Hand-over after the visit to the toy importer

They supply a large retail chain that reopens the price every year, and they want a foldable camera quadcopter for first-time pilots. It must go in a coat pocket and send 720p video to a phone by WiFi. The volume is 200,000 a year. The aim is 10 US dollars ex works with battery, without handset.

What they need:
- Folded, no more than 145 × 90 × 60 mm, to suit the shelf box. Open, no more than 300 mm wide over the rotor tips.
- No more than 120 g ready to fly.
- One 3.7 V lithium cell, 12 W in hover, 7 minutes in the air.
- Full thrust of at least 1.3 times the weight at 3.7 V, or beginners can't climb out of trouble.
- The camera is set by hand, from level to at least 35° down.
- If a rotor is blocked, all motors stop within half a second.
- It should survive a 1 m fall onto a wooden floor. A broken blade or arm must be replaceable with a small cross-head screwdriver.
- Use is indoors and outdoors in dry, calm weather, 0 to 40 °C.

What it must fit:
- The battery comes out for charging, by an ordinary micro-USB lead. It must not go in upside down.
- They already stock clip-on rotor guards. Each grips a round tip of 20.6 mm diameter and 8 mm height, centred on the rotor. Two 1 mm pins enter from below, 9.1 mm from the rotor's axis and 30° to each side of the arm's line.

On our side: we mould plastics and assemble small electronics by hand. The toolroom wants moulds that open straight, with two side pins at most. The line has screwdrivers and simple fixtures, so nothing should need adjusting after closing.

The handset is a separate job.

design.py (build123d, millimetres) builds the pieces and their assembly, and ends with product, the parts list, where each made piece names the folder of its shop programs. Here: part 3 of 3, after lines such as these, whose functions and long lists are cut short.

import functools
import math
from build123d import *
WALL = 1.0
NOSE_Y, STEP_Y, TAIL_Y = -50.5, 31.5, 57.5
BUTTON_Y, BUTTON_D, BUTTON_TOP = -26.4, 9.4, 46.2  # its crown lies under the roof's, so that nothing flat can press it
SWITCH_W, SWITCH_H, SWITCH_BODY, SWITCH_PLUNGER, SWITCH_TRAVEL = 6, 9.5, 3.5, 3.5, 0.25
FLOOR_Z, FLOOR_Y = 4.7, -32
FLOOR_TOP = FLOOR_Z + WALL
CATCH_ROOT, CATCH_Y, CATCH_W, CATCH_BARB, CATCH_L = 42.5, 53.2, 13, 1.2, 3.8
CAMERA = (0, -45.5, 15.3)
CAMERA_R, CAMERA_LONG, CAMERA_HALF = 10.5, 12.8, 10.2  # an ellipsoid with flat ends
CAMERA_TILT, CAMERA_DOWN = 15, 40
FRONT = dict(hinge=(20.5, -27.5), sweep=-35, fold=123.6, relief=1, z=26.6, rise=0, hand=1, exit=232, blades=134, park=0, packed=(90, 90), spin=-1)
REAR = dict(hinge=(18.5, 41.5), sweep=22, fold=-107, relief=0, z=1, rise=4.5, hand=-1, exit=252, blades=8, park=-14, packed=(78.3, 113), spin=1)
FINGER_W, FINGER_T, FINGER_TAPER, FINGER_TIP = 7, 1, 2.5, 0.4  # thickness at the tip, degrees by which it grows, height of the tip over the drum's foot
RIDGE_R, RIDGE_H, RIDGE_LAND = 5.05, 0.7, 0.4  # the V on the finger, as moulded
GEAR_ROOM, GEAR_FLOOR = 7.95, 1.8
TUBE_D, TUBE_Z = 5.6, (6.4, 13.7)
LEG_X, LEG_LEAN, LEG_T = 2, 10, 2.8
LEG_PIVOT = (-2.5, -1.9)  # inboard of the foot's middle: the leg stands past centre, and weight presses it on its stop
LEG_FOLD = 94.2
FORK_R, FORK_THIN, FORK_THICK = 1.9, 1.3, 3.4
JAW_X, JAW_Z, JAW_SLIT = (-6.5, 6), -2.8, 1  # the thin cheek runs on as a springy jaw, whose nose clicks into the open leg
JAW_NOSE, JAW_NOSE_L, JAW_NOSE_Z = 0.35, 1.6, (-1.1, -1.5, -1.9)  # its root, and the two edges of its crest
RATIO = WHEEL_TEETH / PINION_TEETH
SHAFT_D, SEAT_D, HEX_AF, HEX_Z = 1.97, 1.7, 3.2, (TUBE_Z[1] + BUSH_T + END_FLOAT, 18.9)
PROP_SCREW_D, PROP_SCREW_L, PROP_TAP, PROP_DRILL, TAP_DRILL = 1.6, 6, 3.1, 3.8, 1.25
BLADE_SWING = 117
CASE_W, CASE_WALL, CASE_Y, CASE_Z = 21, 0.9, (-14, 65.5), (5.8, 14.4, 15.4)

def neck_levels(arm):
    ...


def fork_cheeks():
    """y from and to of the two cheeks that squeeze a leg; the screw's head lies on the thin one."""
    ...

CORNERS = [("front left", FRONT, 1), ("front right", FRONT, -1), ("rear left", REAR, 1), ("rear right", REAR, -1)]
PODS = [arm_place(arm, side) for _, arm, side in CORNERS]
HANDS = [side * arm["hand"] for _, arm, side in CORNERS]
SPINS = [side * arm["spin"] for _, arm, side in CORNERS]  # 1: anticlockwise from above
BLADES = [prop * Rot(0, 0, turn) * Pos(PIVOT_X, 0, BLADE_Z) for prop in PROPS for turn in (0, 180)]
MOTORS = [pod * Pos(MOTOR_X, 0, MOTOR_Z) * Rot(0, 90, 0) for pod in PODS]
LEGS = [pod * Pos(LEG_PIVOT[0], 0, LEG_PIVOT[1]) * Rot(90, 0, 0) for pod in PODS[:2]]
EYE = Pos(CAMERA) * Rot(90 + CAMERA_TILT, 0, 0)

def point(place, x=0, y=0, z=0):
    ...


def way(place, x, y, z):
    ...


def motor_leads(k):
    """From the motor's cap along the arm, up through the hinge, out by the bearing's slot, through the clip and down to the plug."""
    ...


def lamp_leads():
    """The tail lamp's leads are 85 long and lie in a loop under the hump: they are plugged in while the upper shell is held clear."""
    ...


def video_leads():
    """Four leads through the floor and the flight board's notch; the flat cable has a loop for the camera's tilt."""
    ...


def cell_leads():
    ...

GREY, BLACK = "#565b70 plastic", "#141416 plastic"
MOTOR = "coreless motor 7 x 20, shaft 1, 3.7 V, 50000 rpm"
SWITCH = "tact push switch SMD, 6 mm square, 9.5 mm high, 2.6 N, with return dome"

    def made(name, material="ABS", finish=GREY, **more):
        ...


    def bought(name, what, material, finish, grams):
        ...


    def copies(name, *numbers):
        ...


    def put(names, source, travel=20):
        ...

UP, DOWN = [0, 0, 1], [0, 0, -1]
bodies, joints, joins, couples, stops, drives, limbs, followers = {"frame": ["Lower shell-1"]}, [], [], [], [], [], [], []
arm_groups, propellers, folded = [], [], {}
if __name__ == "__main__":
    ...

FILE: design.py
    for k, (name, arm, side) in enumerate(CORNERS):
        n, pod, front = k + 1, PODS[k], arm is FRONT
        end, hand = name.split()
        housing, cover = f"{end.title()} arm {hand}-1", f"{end.title()} cover {hand}-1"
        bushes, screws = copies("Bush", 2 * n - 1, 2 * n), [f"Arm screw-{n}", *copies("Pod screw", 2 * n - 1, 2 * n)]
        first = 1 if front else 3
        blades = copies("Blade A" if SPINS[k] > 0 else "Blade B", first, first + 1)
        bodies[f"{name} arm"] = [housing, cover, f"Motor-{n}", *bushes, *screws, *copies("Leg screw", n)[:front]]
        bodies[f"{name} motor"] = [f"Motor shaft-{n}", f"Pinion-{n}"]
        bodies[f"{name} rotor"] = [f"{piece}-{n}" for piece in ("Rotor shaft", "Crown wheel", "Hub", "Clamp plate", "Propeller screw")]
        # The wheel is pressed on a knurl; the bushes' flanges are shut in between the wheel and the shaft's hexagon. The spare part is the arm with its motor.
        joins += [[f"Pinion-{n}", f"Motor shaft-{n}", "press"], [f"Crown wheel-{n}", f"Rotor shaft-{n}", "press"], *([b, housing, "press"] for b in bushes), [f"Motor-{n}", housing, "glue"]]

        # The blades swing freely and spin throws them out. For packing, the hub is set across the arm and both lie back along it.
        lie = side * ((arm["sweep"] - arm["blades"]) % 180 - 90 + arm["park"])
        packed = {f"{name} rotor": lie}
        for b, blade in enumerate(blades):
            inward = Vector(way(Rot(0, 0, lie) * BLADES[2 * k + b], 1, 0, 0)).cross(Vector(way(pod, -1, 0, 0))).Z
            packed[f"{name} blade {b + 1}"] = math.copysign(arm["packed"][b], inward)
            bodies[f"{name} blade {b + 1}"] = [blade]
            joints.append({"name": f"{name} blade {b + 1}", "type": "hinge", "on": f"{name} rotor", "moves": f"{name} blade {b + 1}", "at": point(BLADES[2 * k + b]), "axis": UP, "range": [-BLADE_SWING, BLADE_SWING]})
        if front:
            packed[f"{name} leg"] = LEG_FOLD
            bodies[f"{name} leg"] = [f"Leg-{n}"]
            joints.append({"name": f"{name} leg", "type": "hinge", "on": f"{name} arm", "moves": f"{name} leg", "at": point(LEGS[k]), "axis": way(pod, 0, 1, 0), "range": [0, LEG_FOLD],
                           "holds_by": [f"Leg-{n}", cover], "lifted": True})
            stops += [{"joint": f"{name} leg", "at": 0, "between": [f"Leg-{n}", cover]}, {"joint": f"{name} leg", "at": LEG_FOLD, "between": [f"Leg-{n}", f"Motor-{n}"]}]
            low, high = sorted(HANDS[k] * y for y in (fork_cheeks()[0][0] - 0.2, -LEG_T / 2 + JAW_NOSE + 0.2))
            limbs.append({"name": f"{name} jaw", "of": cover, "box": [[LEG_PIVOT[0] + FORK_R + 0.5, low, JAW_Z - 0.2], [JAW_X[1] + 0.2, high, GEAR_FLOOR + 0.2]],
                          "at": point(pod, LEG_PIVOT[0] + 1, (low + high) / 2), "axis": [0, 0, -HANDS[k]], "range": [0, 3.2]})
            followers.append({"joint": f"{name} jaw", "between": [f"{name} jaw", f"Leg-{n}"], "toward": -1})
        folded[name] = packed

        x, y = arm["hinge"]
        shell = "Upper shell-1" if front else "Lower shell-1"
        joints += [{"name": f"{name} fold", "type": "hinge", "on": "frame", "moves": f"{name} arm", "at": [side * x, y, neck_levels(arm)[0]], "axis": [0, 0, math.copysign(1, side * arm["fold"])],
                    "range": [0, abs(arm["fold"])], "after": packed, "holds_by": [f"{name} detent", housing], "lifted": True},
                   {"name": f"{name} rotor", "type": "hinge", "on": f"{name} arm", "moves": f"{name} rotor", "at": point(pod, z=TUBE_Z[1]), "axis": UP},
                   {"name": f"{name} motor", "type": "hinge", "on": f"{name} arm", "moves": f"{name} motor", "at": point(MOTORS[k]), "axis": way(pod, 1, 0, 0)}]
        stops += [{"joint": f"{name} fold", "at": at, "between": [housing, shell]} for at in (0, abs(arm["fold"]))]
        couples.append({"follows": f"{name} motor", "drive": f"{name} rotor", "ratio": -RATIO, "between": [f"Pinion-{n}", f"Crown wheel-{n}"]})
        # 0.7 mN m an ampere, 1.35 A at 3.7 V and 1.6 A on a full cell, through 50 : 10 at 88 %. Hover takes 2.5 mN m at 6,200 rpm.
        drives.append({"joint": f"{name} rotor", "by": [f"Motor-{n}", f"Motor shaft-{n}"], "rated": 0.0037, "peak": 0.0046, "speed": 46000, "brake": False})

        tip, root = neck_levels(arm)[0] + FINGER_TIP, neck_levels(arm)[1] + 5
        inner, outer = sorted((side * (x - RIDGE_R - 2.2), side * (x - RIDGE_R + 0.4)))
        limbs.append({"name": f"{name} detent", "of": "Upper shell-1", "box": [[inner, y - FINGER_W / 2 - 0.25, tip - 0.2], [outer, y + FINGER_W / 2 + 0.25, root]],
                      "at": [side * (x - RIDGE_R - 1), y, root + 2], "axis": [0, side, 0], "range": [0, 4.15]})
        followers.append({"joint": f"{name} detent", "between": [f"{name} detent", housing], "toward": -1})

        arm_groups.append({"group": f"{name} arm", "steps": [
            {"put": [housing]}, put(bushes[0], UP), put(bushes[1], DOWN),
            {"group": f"{name} motor", "steps": [{"put": [f"Motor-{n}", f"Motor shaft-{n}"]}, put(f"Pinion-{n}", way(pod, 1, 0, 0), 8)]}, put(f"@{name} motor", DOWN),
            put(f"Rotor shaft-{n}", UP), put(f"Crown wheel-{n}", DOWN), put(cover, DOWN), put(screws, DOWN, 10),
            *([put(f"Leg-{n}", DOWN, 10), put(f"Leg screw-{n}", way(pod, 0, -HANDS[k], 0), 12)] if front else [])]})
        propellers += [put(f"Hub-{n}", UP), put(blades, UP), put(f"Clamp plate-{n}", UP), put(f"Propeller screw-{n}", UP, 10)]

    sockets = [*copies("Motor socket", 1, 2, 3, 4), *copies("Four-way socket", 1, 2), "Two-way socket-1"]
    plugs = [s.replace("socket", "plug") for s in sockets]
    contacts, rings, nose_lamps = copies("Battery contact", 1, 2), copies("Friction ring", 1, 2), copies("Nose lamp", 1, 2)
    bodies["camera"] = ["Camera front-1", "Camera back-1", "Lens module-1", "Lens pad-1", *copies("Camera screw", 1, 2), *rings]
    bodies["button"] = ["Power button-1", "Switch plunger-1"]
    bodies["battery"] = ["Battery case-1", "Battery lid-1", "Cell-1", "Charging board-1", "Charging socket-1"]
    joins += [*([part, "Flight board-1", "solder"] for part in (*sockets, *contacts, "Switch body-1")), *([p, s, "press"] for p, s in zip(plugs, sockets)),
              *([lamp_copy, "Lower shell-1", "glue"] for lamp_copy in nose_lamps), ["Tail lamp-1", "Upper shell-1", "glue"],
              ["Barometer pad-1", "Flight board-1", "glue"], ["Lens pad-1", "Lens module-1", "glue"], ["Video board-1", "Belly cover-1", "glue"], ["Power button-1", "Switch plunger-1", "rests"],
              ["Battery lid-1", "Battery case-1", "weld"], ["Cell-1", "Battery case-1", "glue"], ["Charging socket-1", "Charging board-1", "solder"]]
    joints += [{"name": "camera tilt", "type": "hinge", "on": "frame", "moves": "camera", "at": list(CAMERA), "axis": [1, 0, 0], "range": [-CAMERA_TILT, CAMERA_DOWN - CAMERA_TILT], "holds_by": ["Friction ring-1", "Lower shell-1"]},
               {"name": "button", "type": "slide", "on": "frame", "moves": "button", "at": [0, BUTTON_Y, BUTTON_TOP], "axis": DOWN, "range": [0, SWITCH_TRAVEL]},
               {"name": "battery", "type": "slide", "on": "frame", "moves": "battery", "at": [0, TAIL_Y, CASE_Z[0]], "axis": [0, 1, 0], "range": [0, CASE_Y[1] - CASE_Y[0]], "comes_out": True,
                "holds_by": ["Lower shell-1", "Battery case-1"]}]
    limbs.append({"name": "battery catch", "of": "Lower shell-1", "box": [[-CATCH_W / 2 - 0.3, CATCH_ROOT + 0.6, FLOOR_Z - 0.5], [CATCH_W / 2 + 0.3, TAIL_Y, FLOOR_TOP + CATCH_BARB + 0.2]],
                  "at": [0, CATCH_ROOT + 0.6, FLOOR_Z + WALL / 2], "axis": [-1, 0, 0], "range": [0, 6.1]})
    followers.append({"joint": "battery catch", "between": ["battery catch", "Battery case-1"], "toward": -1})
    stops += [{"joint": "button", "at": SWITCH_TRAVEL, "between": ["Switch plunger-1", "Switch body-1"]},
              {"joint": "battery", "at": 0, "between": ["Battery case-1", "Lower shell-1"]},
              {"joint": "camera tilt", "at": -CAMERA_TILT, "between": ["Camera back-1", "Upper shell-1"]}, {"joint": "camera tilt", "at": CAMERA_DOWN - CAMERA_TILT, "between": ["Camera front-1", "Lower shell-1"]}]

    names = [name for name, _, _ in CORNERS]
    every = lambda *keys: {joint: angle for name in keys for joint, angle in folded[name].items()}
    for joint in joints:  # a front arm folds over the rear arm of its side
        if joint["name"].startswith("front") and joint["name"].endswith("fold"):
            rear = joint["name"].replace("front", "rear")
            joint["after"] = {**joint["after"], **folded[rear.removesuffix(" fold")], rear: abs(REAR["fold"])}
    arms_shut = {f"{name} fold": abs(arm["fold"]) for name, arm, _ in CORNERS}

    product = {
        "name": "Folding camera quadcopter",
        "yearly": 200000,
        "pieces": {
            **made("Lower shell"), **made("Upper shell"), **made("Belly cover"), **made("Nose bar", "PC", "#0c1118 plastic"), **made("Power button", finish=BLACK),
            **made("Front arm left"), **made("Front arm right"), **made("Rear arm left"), **made("Rear arm right"),
            **made("Front cover left"), **made("Front cover right"), **made("Rear cover left"), **made("Rear cover right"), **made("Leg"),
            # The pinion is nylon, since its walls are too thin to fill in acetal
            **made("Pinion", "PA6", "#e6e2d3 plastic"), **made("Crown wheel", "acetal (POM)", "white plastic"),
            **made("Rotor shaft", "cold-heading steel C10C", "nickel", threads=[{"male": False, "d": PROP_SCREW_D, "pitch": 0.35, "from": [0, 0, HEX_Z[1]], "to": [0, 0, HEX_Z[1] - PROP_TAP]}]),
            **made("Hub", finish=BLACK), **made("Clamp plate", finish=BLACK), **made("Blade A", "PP", BLACK), **made("Blade B", "PP", BLACK),
            **made("Camera front"), **made("Camera back"), **made("Battery case"), **made("Battery lid"),
            **made("Flight board", "FR4", "green"), **made("Charging board", "FR4", "green"),
            **made("Battery contact", "phosphor bronze", "gold", flexible=True), **made("Barometer pad", "foam", "black foam"), **made("Lens pad", "foam", "black foam"),
            **bought("Motor", MOTOR, "steel, nickel plated", "nickel", 3.31), **bought("Motor shaft", MOTOR, "stainless steel", "steel", 0.18),
            **bought("Bush", "flanged sintered bush 2 x 3.5 x 2.5, flange 4.5 x 0.5", "sintered bronze", "bronze", 0.13),
            **bought("Lens module", "720p camera module 8 x 8 with flat cable", "plastic and glass", BLACK, 0.5),
            **bought("Video board", "WiFi video module 2.4 GHz, 720p, 3.7 V 0.3 A, with aerial", "FR4", "#17171a plastic", 2.4),
            **bought("Switch body", SWITCH, "pa6", "black plastic", 0.25), **bought("Switch plunger", SWITCH, "pom", "grey plastic", 0.09),
            **bought("Motor socket", "Molex Pico-EZmate header 78171-0002, 2.5 A", "PA6", "black plastic", 0.04), **bought("Motor plug", "Molex Pico-EZmate plug 78172-0002, 2.5 A", "PA6", "black plastic", 0.02),
            **bought("Four-way socket", "JST SH header BM04B, 1 A", "PA6", "white plastic", 0.08), **bought("Four-way plug", "JST SH plug SHR-04, 1 A", "PA6", "white plastic", 0.05),
            **bought("Two-way socket", "JST SH header BM02B, 1 A", "PA6", "white plastic", 0.05), **bought("Two-way plug", "JST SH plug SHR-02, 1 A", "PA6", "white plastic", 0.03),
            **bought("Cell", "lithium polymer pouch cell 701850, 3.7 V, 500 mAh, 20 C, with protection board and thermistor", "cell in aluminium foil", "aluminium", 12.5),
            **bought("Charging socket", "micro-USB B socket", "stainless steel", "steel", 0.2),
            "Nose lamp": {"bought": "LED 3", "finish": "#39c5ff plastic"}, "Tail lamp": {"bought": "LED 3", "finish": "red plastic"},
            "Friction ring": {"bought": "ORING 3.5x1"},
            **{name: {"bought": f"TAPPING 1.4x{length}"} for name, length in (("Arm screw", 5), ("Pod screw", 8), ("Shell screw", 5), ("Belly screw", 4), ("Cheek screw", 5), ("Board screw", 5), ("Camera screw", 5), ("Leg screw", 7))},
            "Propeller screw": {"bought": "ISO7045 M1.6x6", "finish": "blackened steel"},  # bought with a locking patch on its thread
        },
        "bodies": bodies, "joins": joins, "joints": joints, "stops": stops, "couples": couples, "limbs": limbs, "followers": followers, "drives": drives,
        "bends": [[c, "Charging board-1"] for c in contacts],
        "tools": [{"on": "Lens module-1", "at": point(EYE, z=CAMERA_R), "payload_kg": 0}],
        "balances": True,
        # VBAT: the cell, 3.7 V, 10 A at most, through the charging board's pads and the two twin-leaf contacts to the flight board.
        #   Motors, 0.9 A each in hover and 1.6 A at full throttle: low-side transistors Q1 to Q4, sockets J2 to J5 (2.5 A), two 0.8 mm leads through each hinge.
        #   A blocked or starting winding of 0.6 ohm would take 7 A. Each transistor has a shunt (R18 to R21) on an analogue input of its own:
        #   the controller ramps the duty, holds each motor to 2 A (8.4 A in all), and stops all four when one stays at that limit for 0.3 s.
        #   Nose lamps and tail lamp, 10 mA each: Q5, sockets J6 and J8. Video board, 0.3 A: high-side switch Q6, socket J7, with its two serial lines.
        # +3V: regulator U2 from VBAT, 60 mA: controller, inertial sensor, barometer and 2.4 GHz receiver, all on the flight board.
        # The lens module takes its supply and sends its video by the flat cable. The last two leads before the cell's are aerials and end free.
        #   The red lamp in the battery's lid burns while it charges and goes out when it is full.
        # Stop: the button or the handset's landing key makes the controller drop all four gates, which resistors hold low; pulling the battery isolates.
        "cables": [*(lead for k in range(len(CORNERS)) for lead in motor_leads(k)), *lamp_leads(), *video_leads(), *cell_leads()],
        "order": [
            {"put": ["Lower shell-1"]},
            {"group": "flight board", "steps": [{"put": ["Flight board-1"]}, put(sockets, UP), put(["Switch body-1", "Switch plunger-1"], UP), put(contacts, DOWN), put("Barometer pad-1", UP)]},
            put("@flight board", UP, 25), put(copies("Board screw", 1, 2, 3), UP, 10),
            {"group": "camera", "steps": [{"put": ["Camera front-1"]}, put("Lens module-1", way(EYE, 0, 0, -1)), put("Lens pad-1", way(EYE, 0, 0, -1)), put("Camera back-1", way(EYE, 0, 0, -1)),
                                          put(copies("Camera screw", 1, 2), way(EYE, 0, 0, -1), 15), put(rings[0], [1, 0, 0], 5), put(rings[1], [-1, 0, 0], 5)]},
            put("@camera", DOWN, 25),
            {"group": "belly", "steps": [{"put": ["Belly cover-1"]}, put("Video board-1", UP)]}, put("@belly", DOWN), put(copies("Belly screw", 1, 2, 3, 4), DOWN, 10), put(copies("Cheek screw", 1, 2), DOWN, 20),
            *(step for group in arm_groups for step in (group, put("@" + group["group"], UP, 40))),
            put(nose_lamps, UP), put(plugs[:-1], UP), put("Nose bar-1", UP), put("Power button-1", UP),
            {"group": "upper shell", "steps": [{"put": ["Upper shell-1"]}, put("Tail lamp-1", [0, -1, 0], 12)]}, put(plugs[-1], UP), put("@upper shell", UP, 40),
            put(copies("Shell screw", *range(1, 9)), DOWN, 30),
            *propellers,
            {"group": "battery", "steps": [{"put": ["Battery case-1"]}, put("Cell-1", UP),
                                           {"group": "charger", "steps": [{"put": ["Charging board-1"]}, put("Charging socket-1", DOWN, 8)]}, put("@charger", UP), put("Battery lid-1", UP)]},
            put("@battery", [0, 1, 0], 76),
        ],
        "show": [
            {"move": {"button": SWITCH_TRAVEL}, "seconds": 0.2}, {"move": {"button": 0}, "light": True, "seconds": 0.2},
            {"move": {**{f"{name} rotor": 1080 * spin for name, spin in zip(names, SPINS)}, "camera tilt": CAMERA_DOWN - CAMERA_TILT}, "seconds": 2.4, "steady": True},
            {"move": {**{joint: angle + 1080 * SPINS[k] * joint.endswith("rotor") for k, name in enumerate(names) for joint, angle in folded[name].items()}, "camera tilt": 0}, "seconds": 0.9},
            {"move": {joint: angle for joint, angle in arms_shut.items() if joint.startswith("rear")}, "seconds": 1},
            {"move": {joint: angle for joint, angle in arms_shut.items() if joint.startswith("front")}, "seconds": 1},
            {"move": {joint: 0 for joint in arms_shut if joint.startswith("front")}, "seconds": 0.7},
            {"move": {joint: 0 for joint in arms_shut if joint.startswith("rear")}, "seconds": 0.7},
        ],
        "spec": {"grams": 96, "size": [270, None, 50], "volts": 3.7, "watts": 12, "run_hours": 0.12},
    }
